A city parks department looks after football, rugby and hockey pitches on many sites. Two people with a push marker now spend most of a day on each site. The department needs an autonomous sports field line marker: a wheeled machine that follows a stored pitch plan by satellite positioning and paints the lines while one attendant does other work.

It buys by open tender. Bids are compared on price and on upkeep by the department's own depot, which has hand tools only. This is a middle-priced product.

The machine travels in a van, is lifted by two people, works on wet grass and gets a light rinse afterwards. Paint comes in the department's own 20 L cans: foot 184 x 346 mm, 435 mm high over the cap, DIN 61 neck.

The maker is a light fabrication shop. It stocks inch tube and gauge sheet, and can pay for moulds only for small pieces.

| Need | Target or limit |
|---|---|
| Yearly volume | 300 |
| Size, ready to mark | 1,200 long, 1,150 wide, 750 mm high |
| Mass without paint | 75 kg at most |
| Paint load | 30 kg |
| Line width | 75 to 150 mm, set without tools |
| Speed | up to 3 km/h; marking at 2 km/h |
| Slopes | short banks of 10 degrees, full can |
| Battery | 48 V, to suit the depot's chargers; 5 hours at a mean of 100 W; changed without tools |
| Weather | rain to IPX3 |
| Lifting, can removed | 450 N upward at each end |
| Rough handling | 150 N on anything that stands up or out; 100 N sideways on anything that runs at the turf |
| Safety | emergency stop to EN ISO 13850 that cuts drive and paint |

---

**1. Loads first.** The design mass is 58.9 kg, but adding up the groups gives me nearer 65 kg. I size with 65 kg plus 30 kg of paint, or 932 N. I take rolling drag on turf as 9% of weight, 84 N. On a 380 mm wheel that is 84 x 0.19 / 2 = 8 N m per driven wheel. A 10 degree bank adds 160 N and brings it to 23 N m.

**2. Turn on the spot without tearing turf.** Pitch corners are square.
- A steered axle loses. Within 1,200 mm the wheelbase is at most about 820 mm, so at 40 degrees of lock it turns on a radius of about 1 m and must shunt at every corner.
- Four fixed driven wheels can pivot, but they scrub sideways.
- I use two driven wheels, 532 mm apart, and two free castors. The castors trail while marking.

**3. Put the nozzle on the axle line, outboard.** On that line a steering correction gives the nozzle no sideways speed. At 487 mm from the middle, even a 170 mm line starts 89 mm outside the tyre, so the wheel stays off wet paint. A nozzle between the wheels loses: the raised 130 mm discs reach 182 mm above ground, while the frame rails start at 139 mm. The deck and the can would have to rise, and a blocked tip would be hard to reach.

**4. Drive wheels that drop out.** Each wheel is a bought 48 V geared hub servo with encoder and power-off brake, rated 12 N m with a 36 N m peak. Level turf stays within the rating; the bank uses the peak, so it must be short. At 290 degrees per second the wheel runs 3.5 km/h. The flats of the 20 mm axle sit in a milled steel saddle. The slot has 0.1 mm of play over 55 mm, which holds toe to 0.1 degrees. A cap closes it from below with four M6. The axle ends 5 mm outside the frame rail, so the wheel comes straight down.

**5. A frame in two layers.** Stock tube, 25.4 x 38.1 x 1.5 mm in S235, is stacked: the main rails and a 38.1 mm square tail tube below, the other tubes on top. Most cuts are then square, with no notching. Lifting the nose with 450 N puts 107 N m into each flank rail, 59 MPa. The middle cross tube passes this on to the main rails in twist at 41 MPa. It has holes there, so that is the first place to test. At the tail, 450 x 110 / 19 gives 2.6 kN, which the three bumper screws share unevenly. The tail bumper reaches 650 mm from the middle on the spray head's side and 330 mm on the other, past the width knob and the tyre. The shell's flank still stands 383 - 330 = 53 mm outside the short end. If it ended at 590 mm, the knob would stand 52 mm outside it. A 150 N push at the long end, 328 mm from the tail plate, gives about 20 MPa in the tube.

**6. Castors that survive a kerb.** At peak the drives push with 2 x 36 / 0.19 = 379 N. If one castor takes it all, the lower swivel bearing sees 379 x 155 / 40 = 1.5 kN, and about 1.8 kN with the wheel's offset load. A 6202 bears 3.75 kN. The 15 mm kingpin bends at about 170 MPa, and S235 yields at 235.

**7. Paint between the axles.** The can stands 390 mm from the drive axle toward the castors, so the load stays within the wheelbase as it empties. A tray locates its foot, and it lifts out through a well in the shell. The pump gives 1 L/min with its bypass set to 3 bar, where the tip passes 0.4 L/min; the rest returns through the bypass. A second valve bleeds back to the can.

**8. One knob for line width.** Two discs mask the spray. Separately clamped discs would need two settings, and the line would drift off the nozzle. A left and right-hand M12 screw moves both arms together, 3.5 mm of width per turn, from 60 to 170 mm. The screw lies inside a slotted stainless tube that keeps most of the paint off it. The arms swing on this tube and rest by their own weight; a slot lets each disc ride up 48 mm over bumps. A 100 N self-locking actuator lifts them. It gives at least 4 N m, while two discs of about 0.25 kg at 151 mm ask 0.7 N m, and the arms add to that. A second knob sets the nozzle 30 to 110 mm above ground. An 80 degree fan covers 75 mm from 45 mm and 150 mm from 89 mm.

**9. Antennas on steel, not on the shell.** Two antennas 588 mm apart give heading. ABS grows about 2 mm over that length in 40 K of sun. The antennas therefore stand on a steel arch and pass the shell with 2 mm of play. A 150 N push at an antenna's rim gives about 100 MPa at the post's lower thread relief, its most stressed section. 6061-T6 yields at about 240 MPa; what tightening adds is still to be worked out.

**10. Power, stop and cables.** 100 W for five hours asks 500 Wh. A 10.4 Ah pack would hold 48 x 10.4 = 499 Wh, with no reserve. I use 14 Ah: 48 x 14 = 672 Wh leaves a quarter in reserve. Its 52 cells of 3.5 Ah, 18.5 x 65 mm each, stand up to seven abreast in a case 140 mm wide. The pack slides out behind a hatch after a thumb screw and latch. The stop button has two contacts. One drops the drive relays. The other kills pump, valves and lift, and puts the driver into safe torque off. Motor cables leave through the hollow axles and rise through floor grommets. One 12-pole plug joins shell and chassis. The spray head has one cable and one hose.

**Making 300 a year**
- Tube: sawn, drilled in jigs, MIG welded, powder coated.
- Sheet: laser cut and bent. Clinched nuts give threads in the 1.21 mm floor.
- Shell: 3 mm ABS, vacuum formed over one raised tool, because an injection mould this large would not pay. It is still a large mould, and the brief pays only for small ones; the maker has yet to agree to it, or the shell must be bent from sheet. The outer walls lean 6 to 12 degrees for release; openings are routed.
- Castor rim halves and bumper ends: moulded. Each machine takes four of each, so a small tool makes 1,200 pieces a year.
- Dome receiver's stand: sand cast aluminium, machined only where it seats and is drilled.
- Screws, hubs and posts: turned.

**Assembly and service**
1. Weld and coat the frame; fit bumpers, wheels and castors.
2. Fit the floor, then pump, valves, driver, converter, battery bay, control box and battery.
3. Build shell, arch and antennas on a bench. Lower them as one; fit two M8 and eight shoulder bolts, then the plug. Set in the can with its lid and filter.
4. Hang the spray head on its rail by two hooks and secure it with two M8 from below.
5. Test the stop; calibrate.

**Check against the brief**
- Volume: the processes suit 300 a year, but the shell's large mould is not yet agreed.
- Size: met with the 20 L can, 1,068 x 1,033 x 672 mm with the castors trailing, and under 1,050 mm wide with one swung out. The bumpers' contact edges may together add 1,200 - 1,068 = 132 mm to the length.
- Mass: met, 58.9 kg by design and 65 kg by my tally.
- Paint load: the can's foot has 2 mm of room in the tray; all 295 N at the middle of the 720 mm cross tube gives 29 MPa of 235; to be tested.
- Line width: met, 60 to 170 mm, by knobs.
- Speed: the wheels reach 3.5 km/h; whether the contact edges give enough to stop it from 3 km/h is to be tested.
- Bank: torque is met, 23 of 36 N m; how long the motors bear it and grip on wet turf are to be tested.
- Battery: 48 V and tool-free change are met. Five hours at 100 W is met on paper, 672 Wh for the 500 Wh asked; the real draw is to be tested. Full speed on soft turf will fall short.
- Rain and rinsing: to be tested.
- Lifting: 225 N x 717 mm gives 90 MPa in each main rail at the axle, of S235's 235; the drilled cross tube is to be tested.
- Rough handling: antenna posts take 100 of 240 MPa before tightening; their arch, the dome, the spray head and the disc arms are to be tested. The can's quick coupling misses: 150 N at 54 mm puts 109 MPa into its acetal stem, which yields near 65. It needs a guard.
- Stop: both circuits are provided; conformity is to be tested.
- Upkeep: hand tools release the units, a drive wheel's plugs only with the shell off; changing pressed-in bearings is to be tested.
- Stored plan: receiver and computer are provided; following it is to be tested.
- Price: not costed; needed before the bid.

A danger I don't accept: the bumpers are rigid and the machine senses no obstacles, so it needs a closed pitch, and a child can still run onto that. Marking while the attendant does other work is therefore missed. Before release, or any run without an attendant beside it, both bumpers need soft contact edges that open both stop circuits, the tail one reaching past the knob at one end and the shell's flank at the other. The spray head needs another toward the nose, ahead of its raised discs, for turns and reversing; the stopping distance may cost some speed. Still to be worked out are the edges' depth, from the stopping distance on wet turf, a carrier for the one at the spray head and for the tail one where it runs on past the bumper to cover the shell, and the wiring into both circuits. The model doesn't have any of these contact edges yet.

Weak spot still open: the axle cap's bolts need a low, controlled torque, because the cap bends over the axle. It must become thicker, or the department must confirm that its depot has a torque wrench.

design.py (build123d, millimetres) builds the pieces and their assembly, and ends with product, the parts list, where each made piece names the folder of its shop programs. Its other words: bodies: what moves as one, the first standing still; joins: how the copies of a body hold; joints: a tree, each at 0 in the pose drawn; stops: copies that meet at the end of a range; loops: pins that close a linkage; couples: gears, screws, belts and cables; rolls: how it runs on the floor; order: each copy with the way it comes from, and how far; show: about six seconds of the product at work; along: threaded on before the wire is fixed; carries: the load of its use; yearly: how many are made in a year; spec: the ratings, loads, sizes and flows of such a product; drives: what moves each axis; tools: tool points with their payload; harnesses: wires and cables with their ends, holds and runs, cut to length. Part 1 of 5:

FILE: design.py
"""Autonomous sports field line marker: two hub-motor wheels, two castors, a formed shell and a side spray head.

x runs toward the spray head, y from the nose to the battery hatch (the way it travels while marking), z up.
The origin is on the ground under the middle of the drive axle.
"""
import functools
import math

from build123d import *


UP = (Align.CENTER, Align.CENTER, Align.MIN)
DOWN = (Align.CENTER, Align.CENTER, Align.MAX)
SIDES = (1, -1)
X, Y, Z = Vector(1, 0, 0), Vector(0, 1, 0), Vector(0, 0, 1)

LIGHT, THIN, STOUT, MEDIUM, THICK, HEAVY = 0.76, 1.21, 1.52, 3.04, 4.76, 6.35
BEND_R = {LIGHT: LIGHT, THIN: THIN, STOUT: STOUT, MEDIUM: MEDIUM, THICK: THICK, HEAVY: 9}  # inside radius by thickness
TUBE_W, TUBE_H, TUBE_WALL, TUBE_R = 25.4, 38.1, 1.5, 3
FLAT_W, FLAT_T = 31.75, 12.7
CLEAR = {3: 3.2, 4: 4.5, 5: 5.5, 6: 6.6, 8: 9}  # clearance holes by thread
CLINCH_HOLE = {4: 5.4, 5: 6.4}
PRESS_IN_PLASTIC = 0.09  # interference of a bearing's outer ring in a bored seat
RIVET_NUT_HOLE, STANDOFF_HOLE = 9, 4.2

# ---- Drive wheels: 15 inch geared hub servos
WHEEL_D, WHEEL_W, WHEEL_RIM_D, WHEEL_X = 380, 96, 334, 266
AXLE_Z = WHEEL_D / 2
AXLE_D, AXLE_FLATS, AXLE_BORE, AXLE_BORE_L, AXLE_END_X = 20, 16, 11.5, 90, 158
WHEEL_RATIO = 5
CAP_L, CAP_W, CAP_GAP = 55, 56, 0.2  # the gap lets the cap squeeze the axle
CAP_X = AXLE_END_X + CAP_L / 2
CAP_HOLES = [(s * 17, t * 18) for s in SIDES for t in SIDES]
SADDLE_L, SADDLE_W, SADDLE_H = 86, 50.8, 28.575
SADDLE_SLOT = AXLE_D + 0.1  # it holds the wheel's toe to 0.1 degrees; both saddles are welded on one mandrel
SADDLE_STEP_L, SADDLE_STEP, SADDLE_DEEP = CAP_L + 2, THICK + CAP_GAP, THICK + AXLE_FLATS

# ---- Frame: a lower and an upper layer of tube
SEAM_Z = AXLE_Z - AXLE_FLATS / 2 - THICK
LOWER_Z, UPPER_Z, FRAME_TOP = SEAM_Z - TUBE_H / 2, SEAM_Z + TUBE_H / 2, SEAM_Z + TUBE_H
RAIL_X, NOSE_RAIL_X = 140, 180  # the axles end outside the main rails, so that a wheel drops out
MID_CROSS_Y, MID_CROSS_HALF = -228, 360
CASTOR_CROSS_Y, CASTOR_CROSS_HALF = -503, 283
NOSE_CROSS_Y, NOSE_CROSS_HALF = -660, 200
FLOOR_CROSS_Y, FLOOR_CROSS_HALF = 175, 200
TAIL_CROSS_Y, TAIL_CROSS_X = 222, (-200, MID_CROSS_HALF)
HEAD_RAIL_X, HEAD_RAIL_Y = MID_CROSS_HALF - TUBE_W / 2, (MID_CROSS_Y + TUBE_W / 2, 278)
MAIN_RAIL_Y = (MID_CROSS_Y - TUBE_W / 2, TAIL_CROSS_Y - TUBE_H / 2)
NOSE_RAIL_Y = (NOSE_CROSS_Y + TUBE_W / 2, CASTOR_CROSS_Y - TUBE_W / 2)
FLANK_RAIL_Y = (CASTOR_CROSS_Y + TUBE_W / 2, MID_CROSS_Y - TUBE_W / 2)
FLOOR_SCREW_X = {MID_CROSS_Y: 300, CASTOR_CROSS_Y: 130, FLOOR_CROSS_Y: 150}  # by cross tube
SLEEVE_D, SLEEVE_WALL, SLEEVE_L, SLEEVE_HOLE = 15.875, 3.5, 58, 16
SHELL_BOSS_L = 20
TAB_W, TAB_FOOT, TAB_OVER = 25, 30, (9, 32)  # how far a nose tab and a tail tab rise past their bolt

# ---- Bumpers
NOSE_BUMPER_Y, NOSE_BUMPER_Z, NOSE_BUMPER_HALF = -717, 201, 248
NOSE_BUMPER_BOLT_X, BUMPER_BLOCK_W = 148, 19.05
BUMPER_BLOCK_L = NOSE_CROSS_Y - TUBE_W / 2 - NOSE_BUMPER_Y - TUBE_H / 2
TAIL_BUMPER_Y, TAIL_BUMPER_Z, TAIL_BUMPER_X = 313, 175, (-290, 610)  # with its ends it reaches past the tyre and the width knob
BUMPER_END_L, BUMPER_END_R, BUMPER_END_PLUG, BUMPER_RIB = 40, 26, 20, 0.5
TAIL_PLATE_X, TAIL_PLATE_Y = (-190, 322), (203, TAIL_BUMPER_Y - TUBE_H / 2)
TAIL_PLATE_TOP = SEAM_Z + FLAT_T + MEDIUM
TAIL_SCREW_X, TAIL_WASHER = (-105, 105, 298), 1.6
TAIL_POST_L, TAIL_POST_HOLE_L = 41, 20

# ---- Castors
CASTOR_X, CASTOR_Y, CASTOR_TRAIL = 241, -552, 70
CASTOR_D, CASTOR_W, CASTOR_RIM_D = 165, 76, 134
RIM_WALL, RIM_DRUM_D, RIM_PCD, RIM_SCREWS, RIM_WELL_D = 3, 124, 88, 5, 13
SPACER_BORE = 12.2
FORK_INSIDE, FORK_W, FORK_TOP, FORK_END_R = 84, 60, 170, 25
CASTOR_BEARING, SWIVEL_BEARING, DISC_BEARING = (12, 32, 10), (15, 35, 11), (6, 17, 9)  # 6201, 6202 and the double-row 30/6
SWIVEL_Z, SWIVEL_SPAN = 192, 40  # a kerb at the drives' peak puts 1.8 kN on a bearing that bears 3.75 kN
SWIVEL_TOP = SWIVEL_Z + SWIVEL_SPAN + SWIVEL_BEARING[2]
SWIVEL_SPACER_BORE, SWIVEL_SPACER_D = 15.5, 20.637
HOUSING_D, HOUSING_NECK_D, HOUSING_FLANGE_D, HOUSING_FLANGE, HOUSING_PCD = 46, 42, 66, 12, 56
HOUSING_LIP, HOUSING_LIP_BORE, HOUSING_MOUTH = 3, 30, 5
HOUSING_GROOVE, HOUSING_SLOT, HOUSING_CIRCLIP_T = 37, 1.6, 1.5  # DIN 472
KINGPIN_D, KINGPIN_SPIGOT, KINGPIN_THREAD, KINGPIN_WASHER = 20, 14, 19, 4
KINGPIN_SEAT, HOUSING_SEAT = SWIVEL_BEARING[0] - 0.01, SWIVEL_BEARING[1] - 0.015  # g6 under the inner rings, which the nut clamps; M7 round the outer rings
HOUSING_HOLES = [(s * HOUSING_PCD / 2 / math.sqrt(2), t * HOUSING_PCD / 2 / math.sqrt(2)) for s in SIDES for t in SIDES]

# ---- Shell: vacuum-formed ABS
SHELL_T = 3
HEM_Z, NOSE_HEM_Z, TAIL_HEM_Z = 178, 227, 203
SHELL_PLAN = [(0, -711), (228, -711), (271, -615), (383, -216), (346, 184), (189, 275), (0, 275)]  # corners at the hem
SHELL_LEAN = [12, 12, 11, 6, 7, 7]  # nose, nose corner, flank, wheel side, tail corner, tail
SHELL_R = 12
SHOULDER_FRONT, SHOULDER_TOP, SHOULDER_REAR = (248, -576, 384), (349, -152, 448), (327, 167, 371)
RIDGE_PEAK = (185, -61, 484)
DECK_Z = 457
DECK_FRONT, DECK_FOLD, DECK_REAR = (165, -228, DECK_Z), (142, -5, DECK_Z), (178, 248, 398)
COLLAR_TOE, COLLAR_TOP = (142, -664, 378), (122, -505, DECK_Z)
WELL_HALF, WELL_REAR_Y, WELL_Z, WELL_DRAFT = 103, -204, 368, 3
WELL_HOLE_HALF, WELL_HOLE_Y = 96, (-645, -212)
ARCH = [(-186, HEM_Z), (-108, 322), (165, 318), (228, TAIL_HEM_Z)]  # y, z
NOSE_HEM_HALF = 252
WINDOW_W, WINDOW_H, WINDOW_Z, WINDOW_R = 280, 62, 289, 15
HATCH_HALF, HATCH_TOP, HATCH_CORNER_Z, HATCH_FOOT_HALF, HATCH_R, HATCH_GAP = 175, 365, 242, 72, 20, 1.5
HATCH_FOOT_Z = 213  # fingers pass between it and the tail plate
ANTENNA_X, ANTENNA_Y = 294, -178
BOSS_D, BOSS_Z = 68, 476
SHELL_BOLT_SHOULDER, SHELL_BOLT_FLANGE = 9, 16  # the shoulder seats on the steel, so that the plastic is not squeezed
SHELL_PLAY = 2  # in each hole: room for the forming, the welding and the heat of the sun
FLANK_BOLT_Y, FLANK_BOLT_Z = (-484, -304), 199
NOSE_BOLT_X, NOSE_BOLT_Z = 120, 241
TAIL_BOLT_X, TAIL_BOLT_Z = 150, 217
HINGE_X, HINGE_PITCH, HINGE_ROW, HINGE_RISE, HATCH_OPEN = 127, 22, 11, 9, 100
STOP_AT, STOP_HOLE = (-200, -520), 22.5
RAIN_AT, RAIN_HOLE = (-215, -300), 12.5
DOME_Y = -29
DOME_CABLE_Y, DOME_CABLE_D, DOME_PLUG_HOLE, GLAND_HOLE, GLAND_ROOM = -78, 5.8, 24, 16.5, 28
DOME_BOLTS = [(s * 26, DOME_CABLE_Y + t * 12) for s in SIDES for t in SIDES]
PAN_W, PAN_H, PAN_DEEP, PAN_T, PAN_DRAFT = 286, 66, 32, 2, 5  # the lamp's recess
PAN_FLANGE = (318, -38, 50)  # width, lower edge, upper edge
PAN_DRAIN_D, PAN_DRAIN_X, PAN_DRAIN_Z = 5, 50, 26  # rain leaves at the back of the lower wall
LAMP_D, LAMP_L, LAMP_CAP, LAMP_SUNK = 48, 180, 16, 8
LAMP_BACK = SHELL_T + PAN_DEEP - LAMP_SUNK
LAMP_FOOT_X, LAMP_LEAD_HOLE, LAMP_SEAT = 96, 10, 4

# ---- Antennas and dome receiver
POST_D, POST_H, POST_NECK, POST_BORE, POST_STUD, POST_TAIL = 54, 42, 2, 10.2, 18, 22  # the bore passes an SMA plug
POST_THREAD, POST_PITCH, POST_SHOULDER = 16, 1.5, 21  # the shoulder passes the shell and seats on the arch
POST_RELIEF, POST_RELIEF_D = 4.15, (13.9, 12.9)  # thread reliefs below and above
ANTENNA_THREAD, ANTENNA_PITCH = 15.875, 2.309  # 5/8-11 UNC
ANTENNA_D, ANTENNA_H = 136, 104
DOME_D, DOME_FOOT_Z, DOME_SEAM_Z, DOME_TOP_Z = 214, 532, 585, 629
DOME_BAND = 7
STAND_W, STAND_Y, STAND_COLUMN_Y, STAND_T, STAND_BLEND = 100, (-114, -6), (-105, -52), 6, 8
STAND_H, STAND_CORE, STAND_DRAFT, STAND_ALLOWANCE = DOME_FOOT_Z - DECK_Z, (70, 40), 1.2, 3
STAND_SCREWS, STAND_HOLE_L, STAND_SPACER_D = [(s * 42, y) for s in SIDES for y in (-98, -62)], 17, 10

# ---- Arch: carries antennas, dome and computer on the frame, and lifts off with the shell
BEAM_HALF, BEAM_TOP, LEG_X, FOOT_L = 312, 435, 240, 28
SOCKET_D, LEAD_HOLE = 28.575, 14
DOME_ARM_W, DOME_ARM_H, DOME_ARM_Y, DOME_ARM_FOOT = 104, 44, (-188, -45), 25
DOME_ARM_TOP = DECK_Z - SHELL_T

# ---- Canister, lid and cup filter
CAN_W, CAN_L, CAN_Y, CAN_TOP, CAN_R, CAN_WALL = 184, 346, -390, 612, 30, 1.8
CAN_SHOULDER = 24
NECK_Y, NECK_D, NECK_PITCH, NECK_BORE, NECK_L, NECK_TOP = -522, 60, 6, 48, 20, 626  # DIN 61, thread S60 x 6
NECK_SEAT_D = 80  # the neck stands in a recess of the shoulder
VENT_Y, VENT_D, VENT_TOP = -268, 64, 652
HANDLE_Y, HANDLE_TOP = (-450, -325), 644
LID_D, LID_H, LID_SPIGOT_D, LID_SPIGOT, LID_PORT_X = 54, 4, 46.5, 14, 11.5
LID_GASKET, LID_GASKET_FREE = 2, 2.4  # the screw collar squeezes it on the neck's rim
LID_COLLAR_D, LID_COLLAR_SKIRT_D, LID_COLLAR_BORE, LID_COLLAR_Z = 76, 68, 45, (1 - NECK_L, 11)
PORT_D, PORT_PITCH, PORT_L = 13.16, 1.337, 7  # G1/4
DIP_D, DIP_WALL, DIP_FITTING_L = 9.525, 1, 24
SUCTION_L, BLEED_L = 350, 100
ELBOW_RISE, ELBOW_REACH, QUICK_L = 30, 30, 36
FILTER_AT = (-8, -632, 502)

# ---- Floor, battery and electrics
FLOOR_Z = FRAME_TOP + THIN
FLOOR_OUTLINE = [(150, -516), (150, -488), (274, -488), (326, -303), (326, -214), (204, -214), (204, 225)]
TRAY_H, TRAY_PLAY, TRAY_RAMP, LEAD_IN_ANGLE = 36, 2, 45, 30
GUARD_X, GUARD_H, BULKHEAD_Y, BULKHEAD_H, WALL_LIP = 203, 168, -194, 174, 11  # walls between the electrics and the tyres, the rain and the paint
LOOM_HOLE_H, LOOM_HOLE = 28, 25
CAN_Z = FLOOR_Z + THIN
DRAINS, DRAIN_D = [(s * 55, CAN_Y + y) for s in SIDES for y in (-75, 110)], 12
BATTERY_W, BATTERY_L, BATTERY_H, BATTERY_REAR_Y = 140, 240, 100, 205
BATTERY_FRONT_Y = BATTERY_REAR_Y - BATTERY_L
BAY_W, BAY_H, BAY_FOOT = BATTERY_W + 2, BATTERY_H + 1, 22
BAY_TOP = FLOOR_Z + BAY_H + THIN
BAY_FLARE_H, BAY_FLARE_L = 70, 11
BAY_SCREWS = [(s * 86, y) for s in SIDES for y in (-10, 145)]
DOCK_Z, DOCK_SCREW_X = FLOOR_Z + 72, 24
BOX_W, BOX_Y, BOX_H = 214, (20, BATTERY_REAR_Y + 1), 54  # the latch on its rear wall passes 1 behind the battery
BOX_STUDS = [(s * x, y) for s in SIDES for x, y in ((55, 136), (18, 185))]
BOX_LID_SCREWS = [(s, y) for s in SIDES for y in (45, 185)]
BOX_LID_SCREW_Z, BOX_LID_TOP = BAY_TOP + 42, BAY_TOP + BOX_H + THIN
SWITCH_X, SWITCH_Z, SWITCH_HOLE = 55, BAY_TOP + 28, 22.3  # IEC 60947 22 mm panel hole
FUSE_X, FUSE_HOLE, FUSE_DEEP = 88, 12.3, 30
BARREL_L, CONTACTS_DEEP = 14, 46
SHELL_SOCKET_AT, SHELL_SOCKET_L, SHELL_SOCKET_RISE = (150, BAY_TOP + 17), 44, 13  # y, z of its mouth on the control box's right wall
SHELL_SOCKET_HOLES = [(-SHELL_SOCKET_L - 7, s * 6) for s in SIDES]
LATCH_Z, LATCH_L, LATCH_OPEN = BAY_TOP + 16, 31, 90
BOARD_W, BOARD_L, BOARD_T, BOARD_Y, BOARD_Z = 196, 100, 1.6, 73, BAY_TOP + 10
BOARD_HOLES = [(x, y) for x in (-92, 0, 92) for y in (-24, 44)]
BOARD_PLUGS = {"J4": -72, "J6": -42, "J1": 0, "J2": 30, "J7": 52, "J3": 76}  # x of each socket on the front edge
BOARD_PEGS = [(BOARD_PLUGS[ref] + s * x, -45.3) for ref, x in (("J4", 5.35), ("J6", 3.85), ("J7", 2.35)) for s in SIDES] + [(BOARD_PLUGS["J3"], -43.4)]
COMPUTER_W, COMPUTER_L, COMPUTER_H, COMPUTER_Y = 130, 80, 28, 20
COMPUTER_SCREWS = [(s * 72, COMPUTER_Y + t * 28) for s in SIDES for t in SIDES]
COMPUTER_PORTS = {"left antenna": -52, "dome": 0, "supply": 26, "right antenna": 52}
DRIVER_W, DRIVER_L, DRIVER_H, DRIVER_Y = 150, 97, 31, -131
DRIVER_SCREWS = [(s * 69, DRIVER_Y + t * 38) for s in SIDES for t in SIDES]
DRIVER_PORTS = {"left motor": (48, -4, 12.3, 6.1), "right motor": (-48, -4, 12.3, 6.1), "left encoder": (22, -24, 19.5, 7.5), "right encoder": (-22, -24, 19.5, 7.5),
                "supply": (45, 32, 14, 6.4), "control": (-45, 32, 16.5, 6.3)}  # x, y, mouth
SOCKET_H = 10
CONVERTER_AT, CONVERTER_W, CONVERTER_H = (148, 95), 74, 32
CONVERTER_SCREWS = [(CONVERTER_AT[0], CONVERTER_AT[1] + t * 44) for t in SIDES]
GROMMETS, GROMMET_HOLE = [(s * 104, -150) for s in SIDES], 40
PUMP_AT, PUMP_AXIS_H = (155, -365), 42
PUMP_SCREWS = [(PUMP_AT[0] + s * 38, PUMP_AT[1] + y) for s in SIDES for y in (-20, 50)]
VALVE_AT, VALVE_AXIS_H, VALVE_PITCH = (280, -335), 22, 34
VALVE_SCREWS = [(VALVE_AT[0] - 22, VALVE_AT[1] + t * 27) for t in SIDES]
LOOM_X = 172
LOOM_CLIPS = [(LOOM_X, -75), (LOOM_X, -145)]
COUPLING_Y, COUPLING_HOSE_Z, COUPLING_SOCKET_Z = -172, FRAME_TOP + 26, FRAME_TOP + 54
HOSE_CLIP_Y, CLIP_T = -75, 2.4
CLIP_NECK = 8  # from a clip's screw to what it holds
MOTOR_CLIP_STUDS = [(s * 100, -55) for s in SIDES]
LOOM_D, MOTOR_CABLE_D, ENCODER_CABLE_D, HEAD_CABLE_D, COAX_D, HOSE_D, HEAD_HOSE_D = 6.5, 9, 6, 4, 2.8, 10, 6

# ---- Spray head
HEAD_X, HEAD_TOP, HEAD_DEEP, HEAD_Y, HEAD_LIP = 487, 228, 54, (-14, 244), 14
HEAD_INNER_X = MID_CROSS_HALF + THICK
HEAD_SPAN = HEAD_X - HEAD_INNER_X  # from the nozzle to either bearing wall
HEAD_OUTER_X, HEAD_CEILING = HEAD_X + HEAD_SPAN + MEDIUM, HEAD_TOP - MEDIUM
HEAD_BOLT_Y = (25, 185)  # two M8 x 70, from below
HOOK_W, HOOK_H, HOOK_DROP, HOOK_LIP, HOOK_PLAY = 25.4, 22.225, 9.6, 5, 1.2  # the head hangs on its rail before it is bolted
HOOK_THREAD_X = -0.3  # from the rail's middle; the powder coats of rail, mount plate and cover set the head out by as much
MOUNT_SCREW_Y = (55, 150)
PIVOT = (90, UPPER_Z)  # y, z of the width screw, about which the arms swing
DISC_AT, DISC_D = (5, 72), 130
LIFT_ROD_AT, LIFT_ROD_D, LIFT_ROD_L = (113, 140), 9.525, 232
LIFT_PIN_AT, ACTUATOR_AT = (118, 157), (224, 192)
LIFT_STROKE, LIFT_RANGE = (-10, 20), (-13, 24)  # between the actuator's end switches the discs go from 9 under the wheels' ground to 52 over it
ON_TURF, FLOAT = -5, 35  # lowered, each disc lies on the turf by its weight, and the slot in its arm lets it ride up to 48 mm
LINE_W, LINE_RANGE = 110, (60, 170)
WIDTH_THREAD, WIDTH_PITCH, LAND_D, JOURNAL_D = 12, 1.75, 9.95, 7.95  # the cradle turns on the lands
BUSH_HOLE, BUSH_FLANGE, BUSH_L = 10, 1, 4.5
SCREW_PLAY, SCREW_STUB = (1, 0.05), (5.5, 21)  # inner and outer end; the knob's spring draws the screw against the outer bush
SCREW_HALF = [HEAD_SPAN - BUSH_FLANGE - play for play in SCREW_PLAY]
CRADLE_D, CRADLE_WALL, CRADLE_SLOT, LINK_GAP = 22.225, 1.5, 12, 10  # a tube round the width screw, on which the arms swing and slide
CRADLE_GROUND_D = 22.1  # a running fit in the arms' 7/8 inch plain bushes
CRADLE_HALF = HEAD_SPAN - BUSH_FLANGE - 0.5
CRADLE_SEAT, CRADLE_BUSH_BORE, CRADLE_BUSH_L, CRADLE_BUSH_PRESS = 20, 10, 8, 0.06
CIRCLIP_X, CIRCLIP_GROOVE, CIRCLIP_SLOT, CIRCLIP_T = 29, 11.5, 1.1, 1  # DIN 471
WIDTH_THREAD_X = (CIRCLIP_X + 3, CRADLE_HALF - CRADLE_BUSH_L - 0.5)  # a plain collar backs the circlip
DISC_HUB_D, DISC_HUB_L, DISC_SPACER, DISC_HOLE = 25, 18, 5, 11
DISC_SEAT_Z, DISC_HUB_BORE, DISC_GROOVE = 6, 14.5, 17.8  # DIN 472
DISC_SPACER_D = 9  # the lugs of that circlip turn clear of the spacer
ARM_X = LINE_W / 2 + STOUT + DISC_SEAT_Z + DISC_BEARING[2] + DISC_SPACER  # an arm's inner face, from the nozzle
ARM_HUB_D, ARM_HUB_X, ARM_SCREW_X = 34, (-38, 10), -12  # from that face
ARM_BUSH = (22.3, 25.4, 12.7)
WIDTH_TRAVEL = [(width - LINE_W) / 2 for width in LINE_RANGE]
NUT_FROM = CIRCLIP_X + CIRCLIP_SLOT - WIDTH_TRAVEL[0] - ARM_X  # the nut's two ends are the stops of the width
NUT_TO = CRADLE_HALF - CRADLE_BUSH_L - WIDTH_TRAVEL[1] - ARM_X
NUT_D, NUT_HOLE = 18.6, 5.1
NUT_RELIEF_D, NUT_RELIEF_L = 12.5, 4  # a counterbore that passes over that collar and the thread's run-out
CRADLE_SLOT_X = [ARM_X + ARM_SCREW_X + travel + spare for travel, spare in zip(WIDTH_TRAVEL, (-2, 2))]
KNOB_D, KNOB_RIM, KNOB_NECK_D, KNOB_L, KNOB_BORE_L, KNOB_SCREW_Z = 34, 9, 20, 27, 18, 9
WAVE_GAP, WAVE_T = 0.6, 0.15  # a wave washer is 1.08 high when free, and presses with 25 N in this gap
KNOB_WASHER, SPRING_FREE, SPRING_GAP = 2, 0.9, 0.65  # the disc spring presses with 131 N, which holds the screw with 0.18 N m
STRAP_INSIDE, STRAP_W, STRAP_PROUD = 36, 16, 8
HEAD_CLIP_X, HEAD_CLIP_Z = 420, 190
NOZZLE_Z, NOZZLE_RANGE, NOZZLE_SEAT = 105, (30, 110), 55
HEIGHT_SCREW_Y, HEIGHT_SCREW_L, HEIGHT_PITCH, HOSE_HOLE = 30, 135, 1.25, 14
HEIGHT_KNOB_D, HEIGHT_KNOB_RIM, HEIGHT_KNOB_H = 32, 8, 18.4
KNOB_SEAT_D, KNOB_SEAT_H = 26, 5
GUIDE_Y, GUIDE_D, GUIDE_BORE, GUIDE_HOLE_L = 52, 9.525, 9.7, 14
BLOCK_W, BLOCK_H, BLOCK_Y, BLOCK_SCREW_X, BLOCK_HOLE_L = 31.75, 15.875, (18, 63), 10, 14
BLOCK_TOP = HEAD_CEILING - 9.2 - (NOZZLE_RANGE[1] - NOZZLE_Z)  # it stops on the height screw's M8 lock nut
GUIDE_L = HEAD_CEILING - (BLOCK_TOP - BLOCK_H - (NOZZLE_Z - NOZZLE_RANGE[0]))


# ================================================================ Shared features

def at(origin, z_dir=Z, x_dir=None):
    """The place whose z axis points along z_dir."""
    if x_dir is None:
        x_dir = X if abs(Vector(z_dir).normalized().X) < 0.5 else Y
    z_dir = Vector(z_dir).normalized()
    return Plane(origin=origin, x_dir=Vector(x_dir) - z_dir * z_dir.dot(Vector(x_dir)), z_dir=z_dir).location


def facet(a, b, c):
    """The plane through three corners, facing up."""
    normal = (Vector(b) - Vector(a)).cross(Vector(c) - Vector(a))
    return Plane(origin=a, z_dir=normal if normal.Z > 0 else -normal)


def leaning(p, q, z, lean):
    """The plane that stands on the line p-q at height z and leans inward."""
    along = Vector(q[0] - p[0], q[1] - p[1], 0).normalized()
    return Plane(origin=(*p, z), x_dir=along, z_dir=along.cross(Z) * math.cos(math.radians(lean)) + Z * math.sin(math.radians(lean)))


def opposite(plane):
    """The same plane on the other side of the robot."""
    o, n = plane.origin, plane.z_dir
    return Plane(origin=(-o.X, o.Y, o.Z), z_dir=(-n.X, n.Y, n.Z))


def on_plane(plane, x=None, y=None, z=None):
    """The point of a plane that has two given coordinates."""
    known = Vector(x or 0, y or 0, z or 0)
    way = X if x is None else Y if y is None else Z
    return known + way * ((plane.origin - known).dot(plane.z_dir) / way.dot(plane.z_dir))


def faceted(planes, inset=0.0):
    """The convex body behind these planes and their mirror images."""
    with BuildPart() as body:
        with Locations((0, -200, 100)):
            Box(1000, 1400, 500, align=UP)
        for plane in planes:
            for each in [plane, opposite(plane)] if abs(plane.z_dir.X) > 1e-6 else [plane]:
                split(bisect_by=each.offset(-inset), keep=Keep.BOTTOM)
    return body.part


def span(ends):
    return ends[1] - ends[0]


def middle(ends):
    return (ends[0] + ends[1]) / 2


def bend(mid, way, toward, width, t, angle=90):
    """A bend that starts at mid on a sheet's inner face, and the plane of the inner face beyond it."""
    across, centre = way.cross(toward), Vector(mid) + toward * BEND_R[t]
    section = Face.make_rect(width, t, Plane(origin=Vector(mid) - toward * t / 2, x_dir=across, z_dir=way))
    normal = toward * math.cos(math.radians(angle)) - way * math.sin(math.radians(angle))
    return Solid.revolve(section, angle, Axis(centre, across)), Plane(origin=centre - normal * BEND_R[t], x_dir=across, z_dir=normal)


def flange(mid, way, toward, width, length, t, angle=90, corner=0):
    """A bend and the straight leg that follows it."""
    knee, leg = bend(mid, way, toward, width, t, angle)
    with BuildPart() as part:
        add(knee)
        with BuildSketch(leg) as outline:
            Rectangle(width, length, align=(Align.CENTER, Align.MIN))
            if corner:
                fillet(outline.vertices().group_by(Axis.Y)[-1], corner)
        extrude(amount=-t)
    return part.part


def box_tube(length, top_holes=(), cross_holes=(), post_holes=(), width=TUBE_W, height=TUBE_H):
    """Frame tube along x. Holes: (x, y, d) in the top wall, (x, z, d) through both side walls, (x, y, d) from top to bottom."""
    with BuildPart() as tube:
        with BuildSketch(Plane.YZ):
            RectangleRounded(width, height, TUBE_R)
            RectangleRounded(width - 2 * TUBE_WALL, height - 2 * TUBE_WALL, TUBE_R - TUBE_WALL, mode=Mode.SUBTRACT)
        extrude(amount=length / 2, both=True)
        for holes, depth in ((top_holes, 2 * TUBE_WALL), (post_holes, height)):
            for x, y, d in holes:
                with Locations((x, y, height / 2)):
                    Hole(d / 2, depth)
        for x, z, d in cross_holes:
            with Locations(at((x, width / 2, z), Y)):
                Hole(d / 2, width)
    return tube.part


def slanted_tube(reach, angle, height=TUBE_H):
    """Frame tube that spans the reach between two parallel faces at an angle; both ends are mitred the same way."""
    length = reach / math.cos(math.radians(angle))
    with BuildPart() as tube:
        add(box_tube(length + TUBE_W, height=height))
        for s in SIDES:
            split(bisect_by=Plane(origin=(s * length / 2, 0, 0), z_dir=X.rotate(Axis.Z, angle) * s), keep=Keep.BOTTOM)
    return tube.part


def turned(*profile):
    """A body of revolution about z from (radius, z) corners."""
    with BuildPart() as part:
        with BuildSketch(Plane.XZ):
            Polygon(*profile, align=None)
        revolve(axis=Axis.Z)
    return part.part


def ring(bore, outside, length, z=0):
    with BuildPart() as part:
        with BuildSketch(Plane.XY.offset(z)):
            Circle(outside / 2)
            Circle(bore / 2, mode=Mode.SUBTRACT)
        extrude(amount=length)
    return part.part


def hexagon(across, height, z=0):
    with BuildPart() as part:
        with BuildSketch(Plane.XY.offset(z)):
            RegularPolygon(across / 2, 6, major_radius=False)
        extrude(amount=height)
    return part.part


def lever(a, ra, b, rb):
    """The outline round two eyes."""
    a, b = Vector(a), Vector(b)
    way = (b - a).normalized()
    lean = math.degrees(math.acos((ra - rb) / (b - a).length))
    left, right = way.rotate(Axis.Z, lean), way.rotate(Axis.Z, -lean)
    with BuildSketch() as outline:
        with BuildLine():
            ThreePointArc(a + left * ra, a - way * ra, a + right * ra)
            Line(a + right * ra, b + right * rb)
            ThreePointArc(b + right * rb, b + way * rb, b + left * rb)
            Line(b + left * rb, a + left * ra)
        make_face()
    return outline.sketch


# ================================================================ Shell and hatch

WALLS = [leaning(p, q, HEM_Z, lean) for p, q, lean in zip(SHELL_PLAN, SHELL_PLAN[1:], SHELL_LEAN)]
NOSE, FLANK, TAIL = WALLS[0], WALLS[2], WALLS[5]
FRONT_TOP = facet(SHOULDER_FRONT, SHOULDER_TOP, RIDGE_PEAK)
REAR_TOP = facet(SHOULDER_REAR, SHOULDER_TOP, RIDGE_PEAK)
DECK, REAR_DECK = Plane.XY.offset(DECK_Z), facet(DECK_FOLD, DECK_REAR, (0, *DECK_FOLD[1:]))
FLANK_BOLTS = [at(on_plane(p, y=y, z=FLANK_BOLT_Z), p.z_dir, Z) for p in (FLANK, opposite(FLANK)) for y in FLANK_BOLT_Y]
NOSE_BOLTS = [at(on_plane(NOSE, x=s * NOSE_BOLT_X, z=NOSE_BOLT_Z), NOSE.z_dir) for s in SIDES]
TAIL_BOLTS = [at(on_plane(TAIL, x=s * TAIL_BOLT_X, z=TAIL_BOLT_Z), TAIL.z_dir, -X) for s in SIDES]
SHELL_BOLTS = FLANK_BOLTS + NOSE_BOLTS + TAIL_BOLTS
HATCH_AT = at(on_plane(TAIL, x=0, z=HATCH_TOP), TAIL.z_dir, -X)  # on the seam: y runs up the tail, z out of it
HINGES = [HATCH_AT * Pos(s * HINGE_X, 0, 0) for s in SIDES]
WINDOW_PLACE = at(on_plane(NOSE, x=0, z=WINDOW_Z), NOSE.z_dir)
STOP_PLACE, RAIN_PLACE = (at(on_plane(opposite(FRONT_TOP), x=x, y=y), opposite(FRONT_TOP).z_dir) for x, y in (STOP_AT, RAIN_AT))


@functools.cache
def shell_body(inset):
    """The solid under the shell's outer face (inset 0) or under its inner face (inset SHELL_T)."""
    ridge_front, ridge_rear = facet(DECK_FRONT, DECK_FOLD, RIDGE_PEAK), facet(DECK_REAR, DECK_FOLD, RIDGE_PEAK)
    collar_planes = [DECK, facet(COLLAR_TOE, COLLAR_TOP, DECK_FRONT), facet(COLLAR_TOE, COLLAR_TOP, (0, *COLLAR_TOP[1:])), NOSE.offset(-SHELL_R),
                     Plane(origin=SHOULDER_TOP, z_dir=Y), Plane(origin=RIDGE_PEAK, z_dir=X), Plane(origin=(0, 0, WELL_Z + 5), z_dir=-Z)]
    well_planes = [Plane(origin=(0, 0, WELL_Z), z_dir=-Z), leaning((WELL_HALF, 0), (WELL_HALF, 1), WELL_Z, -WELL_DRAFT),
                   leaning((1, WELL_REAR_Y), (0, WELL_REAR_Y), WELL_Z, -WELL_DRAFT)]
    with BuildPart() as collar:  # rises round the canister
        add(faceted(collar_planes, inset))
        fillet([e for e in collar.edges() if e.bounding_box().max.Z > DECK_Z - 2 * SHELL_T and e.center().Y < DECK_FRONT[1]], SHELL_R - inset)
    with BuildPart() as ridge:  # the crest between the deck and a wheel housing
        with Locations((DECK_FOLD[0] / 2, -200, 100)):
            Box(400, 1400, 500, align=(Align.MIN, Align.CENTER, Align.MIN))
        for plane in (ridge_front, ridge_rear, TAIL, FRONT_TOP.offset(0.05), REAR_TOP.offset(0.05)):
            split(bisect_by=plane.offset(-SHELL_R), keep=Keep.BOTTOM)
        offset(amount=SHELL_R - inset, kind=Kind.ARC)
    with BuildPart() as deck:
        add(faceted([DECK, REAR_DECK, TAIL], inset))
        fillet([e for e in deck.edges().filter_by(Axis.X) if e.center().Z > WELL_Z and e.center().Y > DECK_FRONT[1]], SHELL_R - inset)
        add([ridge.part, ridge.part.mirror(Plane.YZ)])
    with BuildPart() as well:  # the canister's well, open toward the nose
        add(faceted(well_planes, -inset))
        fillet([e for e in well.edges() if DECK_Z < e.center().Z < 590 and e.center().Y > CAN_Y], CAN_R + inset)
        fillet([e for e in well.edges().group_by(Axis.Z)[0] if e.center().Y > -890], 4 + inset)
    with BuildPart() as boss:  # a level seat for each antenna post
        with Locations((0, 0, BOSS_Z - inset)):
            Cone(BOSS_D / 2 + 5 - inset, BOSS_D / 2 - inset, 60, align=DOWN)
        fillet(boss.edges().sort_by(Axis.Z)[-1], 8 - inset)
    with BuildPart() as body:
        add(faceted([*WALLS, FRONT_TOP, REAR_TOP], inset))
        fillet([e for e in body.edges() if e.center().Z > HEM_Z], SHELL_R - inset)
        add(deck.part, mode=Mode.INTERSECT)
        add(collar.part)
        skin = body.part.shell()
        add(well.part, mode=Mode.SUBTRACT)
        near = [e for e in body.edges() if abs(e.center().X) < COLLAR_TOP[0] and e.center().Y < SHOULDER_TOP[1] and e.center().Z > WINDOW_Z]
        fillet([e for e in near if well.part.shell().distance_to(e @ 0.5) + skin.distance_to(e @ 0.5) < 0.002], 7 - inset)  # the well's rim
        with Locations(*[(s * ANTENNA_X, ANTENNA_Y) for s in SIDES]):
            add(boss.part)
        fillet(body.edges(Select.NEW), 4 + inset)
    return body.part


def hatch_outline(gap, foot_z=TAIL_HEM_Z, stretch=1.0):
    """Corners of the hatch's opening, less a gap, from the seam down to foot_z."""
    slope = (HATCH_CORNER_Z - TAIL_HEM_Z) / (HATCH_HALF - HATCH_FOOT_HALF)
    half = [(HATCH_HALF - gap, -gap), (HATCH_HALF - gap, (HATCH_CORNER_Z - HATCH_TOP) * stretch + gap),
            (HATCH_FOOT_HALF - gap + (foot_z - TAIL_HEM_Z - gap) / slope, (foot_z - HATCH_TOP) * stretch)]
    return half[::-1] + [(-x, y) for x, y in half]


def shell_holes():
    """Place and diameter of each drilled hole."""
    return ([(place, SHELL_BOLT_SHOULDER + SHELL_PLAY) for place in SHELL_BOLTS]
            + [(hinge * Pos(s * HINGE_PITCH / 2, HINGE_ROW, 0), 4.5) for hinge in HINGES for s in SIDES]
            + [(Pos(s * ANTENNA_X, ANTENNA_Y, BOSS_Z), POST_SHOULDER + SHELL_PLAY) for s in SIDES]
            + [(Pos(x, y, DECK_Z), STAND_SPACER_D + SHELL_PLAY) for x, y in STAND_SCREWS]
            + [(Pos(0, DOME_CABLE_Y, DECK_Z), GLAND_HOLE), (STOP_PLACE, STOP_HOLE), (RAIN_PLACE, RAIN_HOLE)])


def shell_cuts():
    """The outlines that are routed out of the formed shell."""
    with BuildSketch(Plane.YZ) as arch:  # wheel arches and the raised hem of the tail
        Polygon(*ARCH[::-1], (ARCH[0][0], 100), (300, 100), (300, TAIL_HEM_Z), align=None)
        fillet(arch.vertices().sort_by(Axis.Y)[-2:], 15)
    with BuildSketch(Plane.XZ.offset(580)) as nose:  # lamp window, and room for the bumper
        with Locations((0, WINDOW_Z)):
            RectangleRounded(WINDOW_W, WINDOW_H, WINDOW_R)
        with Locations((0, NOSE_HEM_Z)):
            RectangleRounded(2 * NOSE_HEM_HALF, NOSE_HEM_Z - HEM_Z + 10, 10, align=(Align.CENTER, Align.MAX))
    with BuildSketch(Plane(origin=(0, 230, HATCH_TOP), x_dir=-X, z_dir=Y)) as opening:
        Polygon(*hatch_outline(0), align=None)
        fillet(opening.vertices().sort_by(Axis.Y)[2:], HATCH_R)
    with BuildSketch(Plane.XY.offset(WELL_Z + 1)) as well:  # the canister and its hoses pass through the well's floor
        with Locations((0, middle(WELL_HOLE_Y))):
            RectangleRounded(2 * WELL_HOLE_HALF, span(WELL_HOLE_Y), CAN_R)
    return arch.sketch, nose.sketch, opening.sketch, well.sketch


def make_shell():
    outer, inner = shell_body(0), shell_body(SHELL_T)
    arch, nose, opening, well = shell_cuts()
    with BuildPart() as shell:
        add(outer)
        add(inner, mode=Mode.SUBTRACT)
        split(bisect_by=Plane.XY.offset(HEM_Z), keep=Keep.TOP)
        extrude(arch, 400, both=True, mode=Mode.SUBTRACT)
        extrude(nose, 150, dir=-Y, mode=Mode.SUBTRACT)
        extrude(opening, 60, dir=Y, mode=Mode.SUBTRACT)
        extrude(well, 2 * SHELL_T, dir=-Z, mode=Mode.SUBTRACT)
        for d in sorted({d for _, d in shell_holes()}):
            with Locations(*[place for place, size in shell_holes() if size == d]):
                Cylinder(d / 2, 4 * SHELL_T, mode=Mode.SUBTRACT)
    return shell.part


def make_hatch():
    with BuildPart() as hatch:
        with BuildSketch() as outline:
            Polygon(*hatch_outline(HATCH_GAP, HATCH_FOOT_Z, 1 / math.cos(math.radians(SHELL_LEAN[-1]))), align=None)
            fillet(outline.vertices().sort_by(Axis.Y)[2:], HATCH_R - HATCH_GAP)
            with Locations(*[(s * HINGE_X + t * HINGE_PITCH / 2, -HINGE_ROW) for s in SIDES for t in SIDES]):
                Circle(CLEAR[4] / 2, mode=Mode.SUBTRACT)
        extrude(amount=-SHELL_T)
    return hatch.part


def lamp_pan_body(grow):
    """The pan's room (grow 0) or its outside (grow PAN_T), standing on the flange's glued face."""
    shrink = 2 * (PAN_DEEP + grow) * math.tan(math.radians(PAN_DRAFT))
    with BuildPart() as body:
        with BuildSketch():
            RectangleRounded(PAN_W + 2 * grow, PAN_H + 2 * grow, WINDOW_R + grow)
        with BuildSketch(Plane.XY.offset(PAN_DEEP + grow)):
            RectangleRounded(PAN_W + 2 * grow - shrink, PAN_H + 2 * grow - shrink, WINDOW_R + grow - shrink / 2)
        loft(ruled=True)
        fillet(body.edges().group_by(Axis.Z)[-1], 4 + grow)
        with Locations((0, 0, grow)):
            Box(PAN_W + 100, PAN_H + 100, 10, align=DOWN)
        fillet(body.faces().filter_by(Plane.XY).sort_by(Axis.Z)[1].inner_wires()[0].edges(), 4 - grow)
    return body.part


PAN_HOLES = [(-LAMP_FOOT_X, CLEAR[4]), (LAMP_FOOT_X, CLEAR[4]), (-LAMP_FOOT_X + 18, LAMP_LEAD_HOLE)]  # x, diameter


def make_lamp_pan():
    width, low, high = PAN_FLANGE
    with BuildPart() as pan:
        add(lamp_pan_body(PAN_T))
        add(lamp_pan_body(0), mode=Mode.SUBTRACT)
        with Locations((0, (low + high) / 2)):
            Box(width, high - low, 2 * PAN_DEEP, align=UP, mode=Mode.INTERSECT)
        for x, d in PAN_HOLES:
            with Locations((-x, 0, PAN_DEEP)):
                Hole(d / 2)
        with Locations(*[at((s * PAN_DRAIN_X, 0, PAN_DRAIN_Z), -Y) for s in SIDES]):
            Cylinder(PAN_DRAIN_D / 2, PAN_H, align=UP, mode=Mode.SUBTRACT)
    return pan.part


def make_antenna_post():
    top, stud, thread = POST_H + POST_NECK, POST_THREAD / 2, ANTENNA_THREAD / 2  # M16 x 1.5 below, 5/8-11 UNC above
    low, high = (d / 2 for d in POST_RELIEF_D)
    return turned((POST_BORE / 2, -POST_TAIL), (stud - 1, -POST_TAIL), (stud, 1 - POST_TAIL), (stud, -SHELL_T - POST_RELIEF), (low, -SHELL_T - POST_RELIEF), (low, -SHELL_T),
                  (POST_SHOULDER / 2, -SHELL_T), (POST_SHOULDER / 2, 0), (POST_D / 2 - 2.5, 0), (POST_D / 2, 1.5), (POST_D / 2, POST_H), (POST_D / 2 - 4, POST_H),
                  (POST_D / 2 - 4, top), (high, top), (high, top + POST_RELIEF), (thread, top + POST_RELIEF), (thread, top + POST_STUD - 1.5),
                  (thread - 1.5, top + POST_STUD), (POST_BORE / 2, top + POST_STUD))


def dome_stand_blank():
    """The stand as cast and without its core: it parts at x = 0, with stock on its foot and its top."""
    (toe, tail), (front, back) = STAND_Y, STAND_COLUMN_Y
    low, high = -STAND_ALLOWANCE, STAND_H + STAND_ALLOWANCE
    with BuildPart() as blank:
        with BuildSketch(Plane.YZ) as side:
            with BuildLine():
                Polyline((toe, low), (tail, low), (tail, STAND_T - 2), (back, STAND_T), (back, STAND_H - STAND_T), (tail, STAND_H - STAND_T), (tail, high), (front, high))
                RadiusArc((front, high), (toe, low), 360)
            make_face()
            fillet(side.vertices().filter_by_position(Axis.X, back - 1, back + 1), STAND_BLEND)
        extrude(amount=STAND_W / 2, dir=X, taper=STAND_DRAFT)
        fillet(blank.edges().group_by(Axis.X)[-1], 1.5)
        mirror(about=Plane.YZ)
    return blank.part


def dome_stand_core(prints=0):
    """The column's hollow, which hides the dome's bolts, plug and cable."""
    half, deep = STAND_CORE[0] / 2, STAND_CORE[1] / 2
    ridge = deep + half * math.tan(math.radians(STAND_DRAFT))
    with BuildPart() as core:
        with BuildSketch(Plane(origin=(0, DOME_CABLE_Y, -prints))) as section:
            Polygon((half, deep), (0, ridge), (-half, deep), (-half, -deep), (0, -ridge), (half, -deep), align=None)
            fillet([corner for corner in section.vertices() if abs(corner.X) > 1], 10)
        extrude(amount=prints + STAND_H - STAND_T)
        fillet(core.edges().group_by(Axis.Z)[-1], 3)
        with Locations((0, DOME_CABLE_Y)):
            Cylinder(DOME_PLUG_HOLE / 2, STAND_H + prints, align=UP)
    return core.part


def make_dome_stand():
    """The origin is on the deck, over the drive axle. Its foot is bedded in sealant."""
    with BuildPart() as stand:
        add(dome_stand_blank())
        split(bisect_by=Plane.XY)
        split(bisect_by=Plane.XY.offset(STAND_H), keep=Keep.BOTTOM)
        add(dome_stand_core(), mode=Mode.SUBTRACT)
        with Locations(*STAND_SCREWS):
            Hole(2.5, STAND_HOLE_L)
        with Locations(*DOME_BOLTS):
            Hole(CLEAR[4] / 2)
    return stand.part


# ================================================================ Frame and bumpers

FLANK_ANGLE = FLANK.x_dir.get_angle(Y)


def rivet_nut_holes(cross_y):
    return [(s * FLOOR_SCREW_X[cross_y], 0, RIVET_NUT_HOLE) for s in SIDES]


TUBES = {
    "Main rail": dict(length=span(MAIN_RAIL_Y)),
    "Nose rail": dict(length=span(NOSE_RAIL_Y)),
    "Head rail": dict(length=span(HEAD_RAIL_Y), top_holes=[(HOSE_CLIP_Y - middle(HEAD_RAIL_Y), -5, 3.3)],
                      post_holes=[(y - middle(HEAD_RAIL_Y), 0, SLEEVE_HOLE) for y in HEAD_BOLT_Y]),
    "Mid cross tube": dict(length=2 * MID_CROSS_HALF, top_holes=rivet_nut_holes(MID_CROSS_Y), post_holes=[(s * LEG_X, 0, SLEEVE_HOLE) for s in SIDES]),
    "Castor cross tube": dict(length=2 * CASTOR_CROSS_HALF, top_holes=rivet_nut_holes(CASTOR_CROSS_Y)),
    "Floor cross tube": dict(length=2 * FLOOR_CROSS_HALF, top_holes=rivet_nut_holes(FLOOR_CROSS_Y)),
    "Nose cross tube": dict(length=2 * NOSE_CROSS_HALF, cross_holes=[(s * NOSE_BUMPER_BOLT_X, NOSE_BUMPER_Z - UPPER_Z, SLEEVE_HOLE) for s in SIDES]),
    "Tail cross tube": dict(length=span(TAIL_CROSS_X), width=TUBE_H, post_holes=[(x - middle(TAIL_CROSS_X), 0, SLEEVE_HOLE) for x in TAIL_SCREW_X]),
    "Nose bumper": dict(length=2 * NOSE_BUMPER_HALF, width=TUBE_H),
    "Tail bumper": dict(length=span(TAIL_BUMPER_X), width=TUBE_H),
    "Arch beam": dict(length=2 * BEAM_HALF, height=TUBE_W, post_holes=[(s * ANTENNA_X, 0, LEAD_HOLE) for s in SIDES]),
}


def make_main_rail():
    return box_tube(**TUBES["Main rail"])


def make_nose_rail():
    return box_tube(**TUBES["Nose rail"])


def make_head_rail():
    return box_tube(**TUBES["Head rail"])


def make_mid_cross_tube():
    return box_tube(**TUBES["Mid cross tube"])


def make_castor_cross_tube():
    return box_tube(**TUBES["Castor cross tube"])


def make_floor_cross_tube():
    return box_tube(**TUBES["Floor cross tube"])


def make_nose_cross_tube():
    return box_tube(**TUBES["Nose cross tube"])


def make_tail_cross_tube():
    return box_tube(**TUBES["Tail cross tube"])


def make_nose_bumper():
    return box_tube(**TUBES["Nose bumper"])


def make_tail_bumper():
    return box_tube(**TUBES["Tail bumper"])


def make_flank_rail():
    """Runs along the shell's flank."""
    return slanted_tube(span(FLANK_RAIL_Y), FLANK_ANGLE)


def make_axle_saddle():
    """Stands on the main rail and reaches over the axle. Its slot sets the toe and takes the motor's torque; the cable leaves through it."""
    with BuildPart() as saddle:
        with Locations((CAP_L / 2, 0)):
            Box(SADDLE_L, SADDLE_W, SADDLE_H, align=(Align.MAX, Align.CENTER, Align.MIN))
            Box(SADDLE_STEP_L, SADDLE_W, SADDLE_STEP, align=(Align.MAX, Align.CENTER, Align.MIN), mode=Mode.SUBTRACT)
            Box(SADDLE_L, SADDLE_SLOT, SADDLE_DEEP, align=(Align.MAX, Align.CENTER, Align.MIN), mode=Mode.SUBTRACT)
        with Locations(*CAP_HOLES):
            Hole(3)
    return saddle.part


def make_axle_cap():
    """Clamps the axle's flats into the saddle from below."""
    with BuildPart() as cap:
        with BuildSketch():
            RectangleRounded(CAP_L, CAP_W, 5)
            with Locations(*CAP_HOLES):
                Circle(CLEAR[6] / 2, mode=Mode.SUBTRACT)
        extrude(amount=-HEAVY)
    return cap.part


def make_castor_plate():
    """Lies across the corner of nose rail and cross tube; the right one is turned over."""
    inner, rear = NOSE_RAIL_X - CASTOR_X - 5, CASTOR_CROSS_Y - CASTOR_Y + 5
    with BuildPart() as plate:
        with BuildSketch() as outline:
            Polygon((inner, -30), (24, -30), (36, 13), (36, rear), (inner, rear), align=None)
            fillet(outline.vertices(), 6)
            Circle(HOUSING_NECK_D / 2 + 0.25, mode=Mode.SUBTRACT)
            with Locations(*HOUSING_HOLES):
                Circle(CLEAR[5] / 2, mode=Mode.SUBTRACT)
        extrude(amount=THICK / 2, both=True)
    return plate.part


def make_bumper_block():
    """Welded across the nose bumper's back, from its top wall to its bottom wall; tapped M8 right through."""
    with BuildPart() as block:
        Box(BUMPER_BLOCK_W, FLAT_W, BUMPER_BLOCK_L, align=DOWN)
        Hole(4)
    return block.part


def make_crush_sleeve():
    return ring(SLEEVE_D - 2 * SLEEVE_WALL, SLEEVE_D, TUBE_W)


def make_rail_sleeve():
    """Welded into both walls of a tube, flush with its top; it passes an M8 x 70 from below."""
    return ring(SLEEVE_D - 2 * SLEEVE_WALL, SLEEVE_D, SLEEVE_L)


def make_tail_post():
    """Welded into both walls of the tail cross tube, flush with its top; tapped M8."""
    with BuildPart() as post:
        Cylinder(SLEEVE_D / 2, TAIL_POST_L, align=DOWN)
        Hole(4, TAIL_POST_HOLE_L)
    return post.part


def make_shell_boss():
    lean = math.radians(SHELL_LEAN[2])
    with BuildPart() as boss:
        add(ring(6, SLEEVE_D, 2 * SHELL_BOSS_L, -2 * SHELL_BOSS_L))
        split(bisect_by=Plane(origin=(0, 0, -SHELL_BOSS_L), z_dir=(-math.sin(lean), 0, math.cos(lean))))
    return boss.part


def shell_tab(lean, height, over):
    """An angle whose leg lies against the shell, tapped M6 at the origin, and whose foot stands height below."""
    lean_rad = math.radians(lean)
    below = (height - (BEND_R[HEAVY] + HEAVY) * (1 + math.sin(lean_rad))) / math.cos(lean_rad)
    with BuildPart() as tab:
        with BuildSketch() as leg:
            with Locations((0, (over - below) / 2)):
                Rectangle(TAB_W, over + below)
            fillet(leg.vertices().group_by(Axis.Y)[-1], 5)
            Circle(3, mode=Mode.SUBTRACT)
        extrude(amount=-HEAVY)
        add(flange((0, -below, -HEAVY), -Y, -Z, TAB_W, TAB_FOOT, HEAVY, 90 + lean, corner=5))
    return tab.part


def make_nose_tab():
    return shell_tab(SHELL_LEAN[0], NOSE_BOLT_Z - SHELL_T * NOSE.z_dir.Z - FRAME_TOP, TAB_OVER[0])


def make_tail_tab():
    """Its tall leg is also the hatch's stop."""
    return shell_tab(SHELL_LEAN[-1], TAIL_BOLT_Z - SHELL_T * TAIL.z_dir.Z - TAIL_PLATE_TOP, TAB_OVER[1])

def make_tail_plate():
    with BuildPart() as plate:
        with BuildSketch() as outline:
            Rectangle(span(TAIL_PLATE_X), span(TAIL_PLATE_Y))
            fillet(outline.vertices().group_by(Axis.Y)[0], 4)
            with Locations(*[(x - middle(TAIL_PLATE_X), TAIL_CROSS_Y - middle(TAIL_PLATE_Y)) for x in TAIL_SCREW_X]):
                Circle(CLEAR[8] / 2, mode=Mode.SUBTRACT)
        extrude(amount=-MEDIUM)
    return plate.part


def make_tail_arm():
    """Welded under the tail plate: it lies across the whole cross tube and carries the bumper. The origin is under its screw."""
    with BuildPart() as arm:
        with Locations((0, middle(TAIL_PLATE_Y) - TAIL_CROSS_Y)):
            Box(FLAT_W, span(TAIL_PLATE_Y), FLAT_T, align=UP)
        Hole(CLEAR[8] / 2)
    return arm.part


def bumper_end_core():
    with BuildPart() as core:
        with BuildSketch(Plane.XY.offset(-BUMPER_END_PLUG)):
            RectangleRounded(24, 24, 4)
        with BuildSketch(Plane.XY.offset(BUMPER_END_L - 12)):
            RectangleRounded(18, 21, 4)
        loft(ruled=True)
    return core.part


def make_bumper_end():
    """A rubber nose, pushed into the tube's end; its corner toward +x is rounded off."""
    plug = TUBE_H - 2 * TUBE_WALL
    with BuildPart() as end:
        Box(TUBE_H, TUBE_H, BUMPER_END_L, align=UP)
        fillet(end.edges().filter_by(Axis.Y).group_by(Axis.Z)[-1].sort_by(Axis.X)[-1], BUMPER_END_R)
        fillet([e for e in end.edges() if e.center().Z > 1 and (abs(e.center().Y) > 1 or e.center().X < 1 - TUBE_H / 2)], TUBE_R)
        with BuildSketch():
            RectangleRounded(plug, plug, TUBE_R)
        extrude(amount=-BUMPER_END_PLUG)
        chamfer(end.edges().group_by(Axis.Z)[0], 1.5)
        with BuildSketch(*[Plane.XY.offset(-depth) for depth in (5, 10, 15)]):  # ribs that the tube squeezes
            RectangleRounded(plug + 2 * BUMPER_RIB, plug + 2 * BUMPER_RIB, TUBE_R + BUMPER_RIB)
        extrude(amount=1.5)
        add(bumper_end_core(), mode=Mode.SUBTRACT)
    return end.part


def make_coupling_bracket():
    """Carries the head's hose coupling and socket, under the shell's left wheel arch."""
    with BuildPart() as bracket:
        with BuildSketch() as leg:
            with Locations((0, 2 * MEDIUM)):
                Rectangle(TUBE_W, COUPLING_SOCKET_Z - FRAME_TOP + 8, align=(Align.CENTER, Align.MIN))
            fillet(leg.vertices().group_by(Axis.Y)[-1], 8)
            for z, d in ((COUPLING_HOSE_Z, 12.2), (COUPLING_SOCKET_Z, 16.2)):
                with Locations((0, z - FRAME_TOP)):
                    Circle(d / 2, mode=Mode.SUBTRACT)
        extrude(amount=-MEDIUM)
        add(flange((0, 2 * MEDIUM, -MEDIUM), -Y, -Z, TUBE_W, 24, MEDIUM, corner=3))
    return bracket.part


# ================================================================ Arch

LEG_Y, LEG_Z = (MID_CROSS_Y, ANTENNA_Y), (FLOOR_Z + FLAT_T, BEAM_TOP - TUBE_W)
LEG_ANGLE = math.degrees(math.atan2(span(LEG_Y), span(LEG_Z)))


def make_arch_beam():
    return box_tube(**TUBES["Arch beam"])


def make_arch_leg():
    """Leans back over the tyre."""
    return slanted_tube(span(LEG_Z), LEG_ANGLE, TUBE_W)


def make_arch_foot():
    with BuildPart() as foot:
        Box(FLAT_W, FOOT_L, FLAT_T, align=UP)
        Hole(4)
    return foot.part


def make_post_socket():
    """Stands on the beam, inside the shell's boss; tapped right through for the antenna post."""
    return ring(POST_THREAD, SOCKET_D, BOSS_Z - SHELL_T - BEAM_TOP)


def make_dome_arm():
    """A hat section, notched over the beam: the dome's stand is screwed to its top, the computer under its feet. The origin is on top, over the drive axle."""
    t, half, tail = STOUT, DOME_ARM_W / 2, COMPUTER_Y + COMPUTER_L / 2
    notch_y, notch_z, low = ANTENNA_Y + TUBE_W / 2, BEAM_TOP - DOME_ARM_TOP, 2 * t - DOME_ARM_H
    with BuildPart() as arm:
        with BuildSketch():
            with Locations((0, middle(DOME_ARM_Y))):
                Rectangle(2 * (half - t), span(DOME_ARM_Y))
            for places, d in ((STAND_SCREWS, CLEAR[5]), ([(0, DOME_CABLE_Y)], GLAND_ROOM)):
                with Locations(*places):
                    Circle(d / 2, mode=Mode.SUBTRACT)
        extrude(amount=-t)
        for s in SIDES:
            add(bend((s * (half - t), middle(DOME_ARM_Y), -t), X * s, -Z, span(DOME_ARM_Y), t)[0])
            with BuildSketch(Plane.YZ.offset(s * half)):
                Polygon((DOME_ARM_Y[0], -2 * t), (DOME_ARM_Y[0], notch_z), (notch_y, notch_z), (notch_y, low), (tail, low), (tail, low + 14), (DOME_ARM_Y[1], -2 * t), align=None)
            extrude(amount=t, dir=X * s)
            add(flange((s * (half + t), COMPUTER_Y, low), -Z, X * s, COMPUTER_L, DOME_ARM_FOOT, t, corner=4))
        with Locations(*[(x, y, -DOME_ARM_H) for x, y in COMPUTER_SCREWS]):
            Hole(CLINCH_HOLE[4] / 2, t)
    return arm.part


# ================================================================ Castors

def make_castor_fork():
    """The origin is on the swivel axis, on top of the crown."""
    half, drop = FORK_INSIDE / 2 - THICK, FORK_TOP - CASTOR_D / 2
    axle, neck = Vector(-CASTOR_TRAIL, -drop), -2 * THICK - 12
    corners = [Vector(s * FORK_W / 2, neck) for s in SIDES]
    touch = [axle + ((c - axle).normalized() * FORK_END_R).rotate(Axis.Z, -s * math.degrees(math.acos(FORK_END_R / (c - axle).length)))
             for s, c in zip(SIDES, corners)]
    with BuildPart() as fork:
        Box(2 * half, FORK_W, THICK, align=DOWN)
        Hole(KINGPIN_SPIGOT / 2 + 0.1)
        for s in SIDES:
            add(bend((s * half, 0, -THICK), X * s, -Z, FORK_W, THICK)[0])
        with BuildSketch(Plane.YZ.offset(FORK_INSIDE / 2), Plane.YZ.offset(-FORK_INSIDE / 2 - THICK)):
            with BuildLine():
                Polyline(touch[0], corners[0], (FORK_W / 2, -2 * THICK), (-FORK_W / 2, -2 * THICK), corners[1], touch[1])
                ThreePointArc(touch[1], axle + axle.normalized() * FORK_END_R, touch[0])
            make_face()
            with Locations(axle):
                Circle(CASTOR_BEARING[0] / 2 + 0.2, mode=Mode.SUBTRACT)
            with Locations((-24, -30), (12, -30)):  # spare holes for a scraper
                Circle(3, mode=Mode.SUBTRACT)
        extrude(amount=THICK, dir=X)
    return fork.part


def make_kingpin():
    shoulder, seat = SWIVEL_Z - FORK_TOP, KINGPIN_SEAT / 2
    seat_end = SWIVEL_TOP - FORK_TOP - 0.5
    tip = seat_end + KINGPIN_THREAD
    return turned((0, -THICK), (KINGPIN_SPIGOT / 2 - 0.5, -THICK), (KINGPIN_SPIGOT / 2, 0.5 - THICK), (KINGPIN_SPIGOT / 2, 0), (KINGPIN_D / 2, 0),
                  (KINGPIN_D / 2, shoulder), (seat, shoulder), (seat, seat_end - 0.8), (seat - 0.8, seat_end), (5, seat_end), (5, tip - 1), (4, tip), (0, tip))
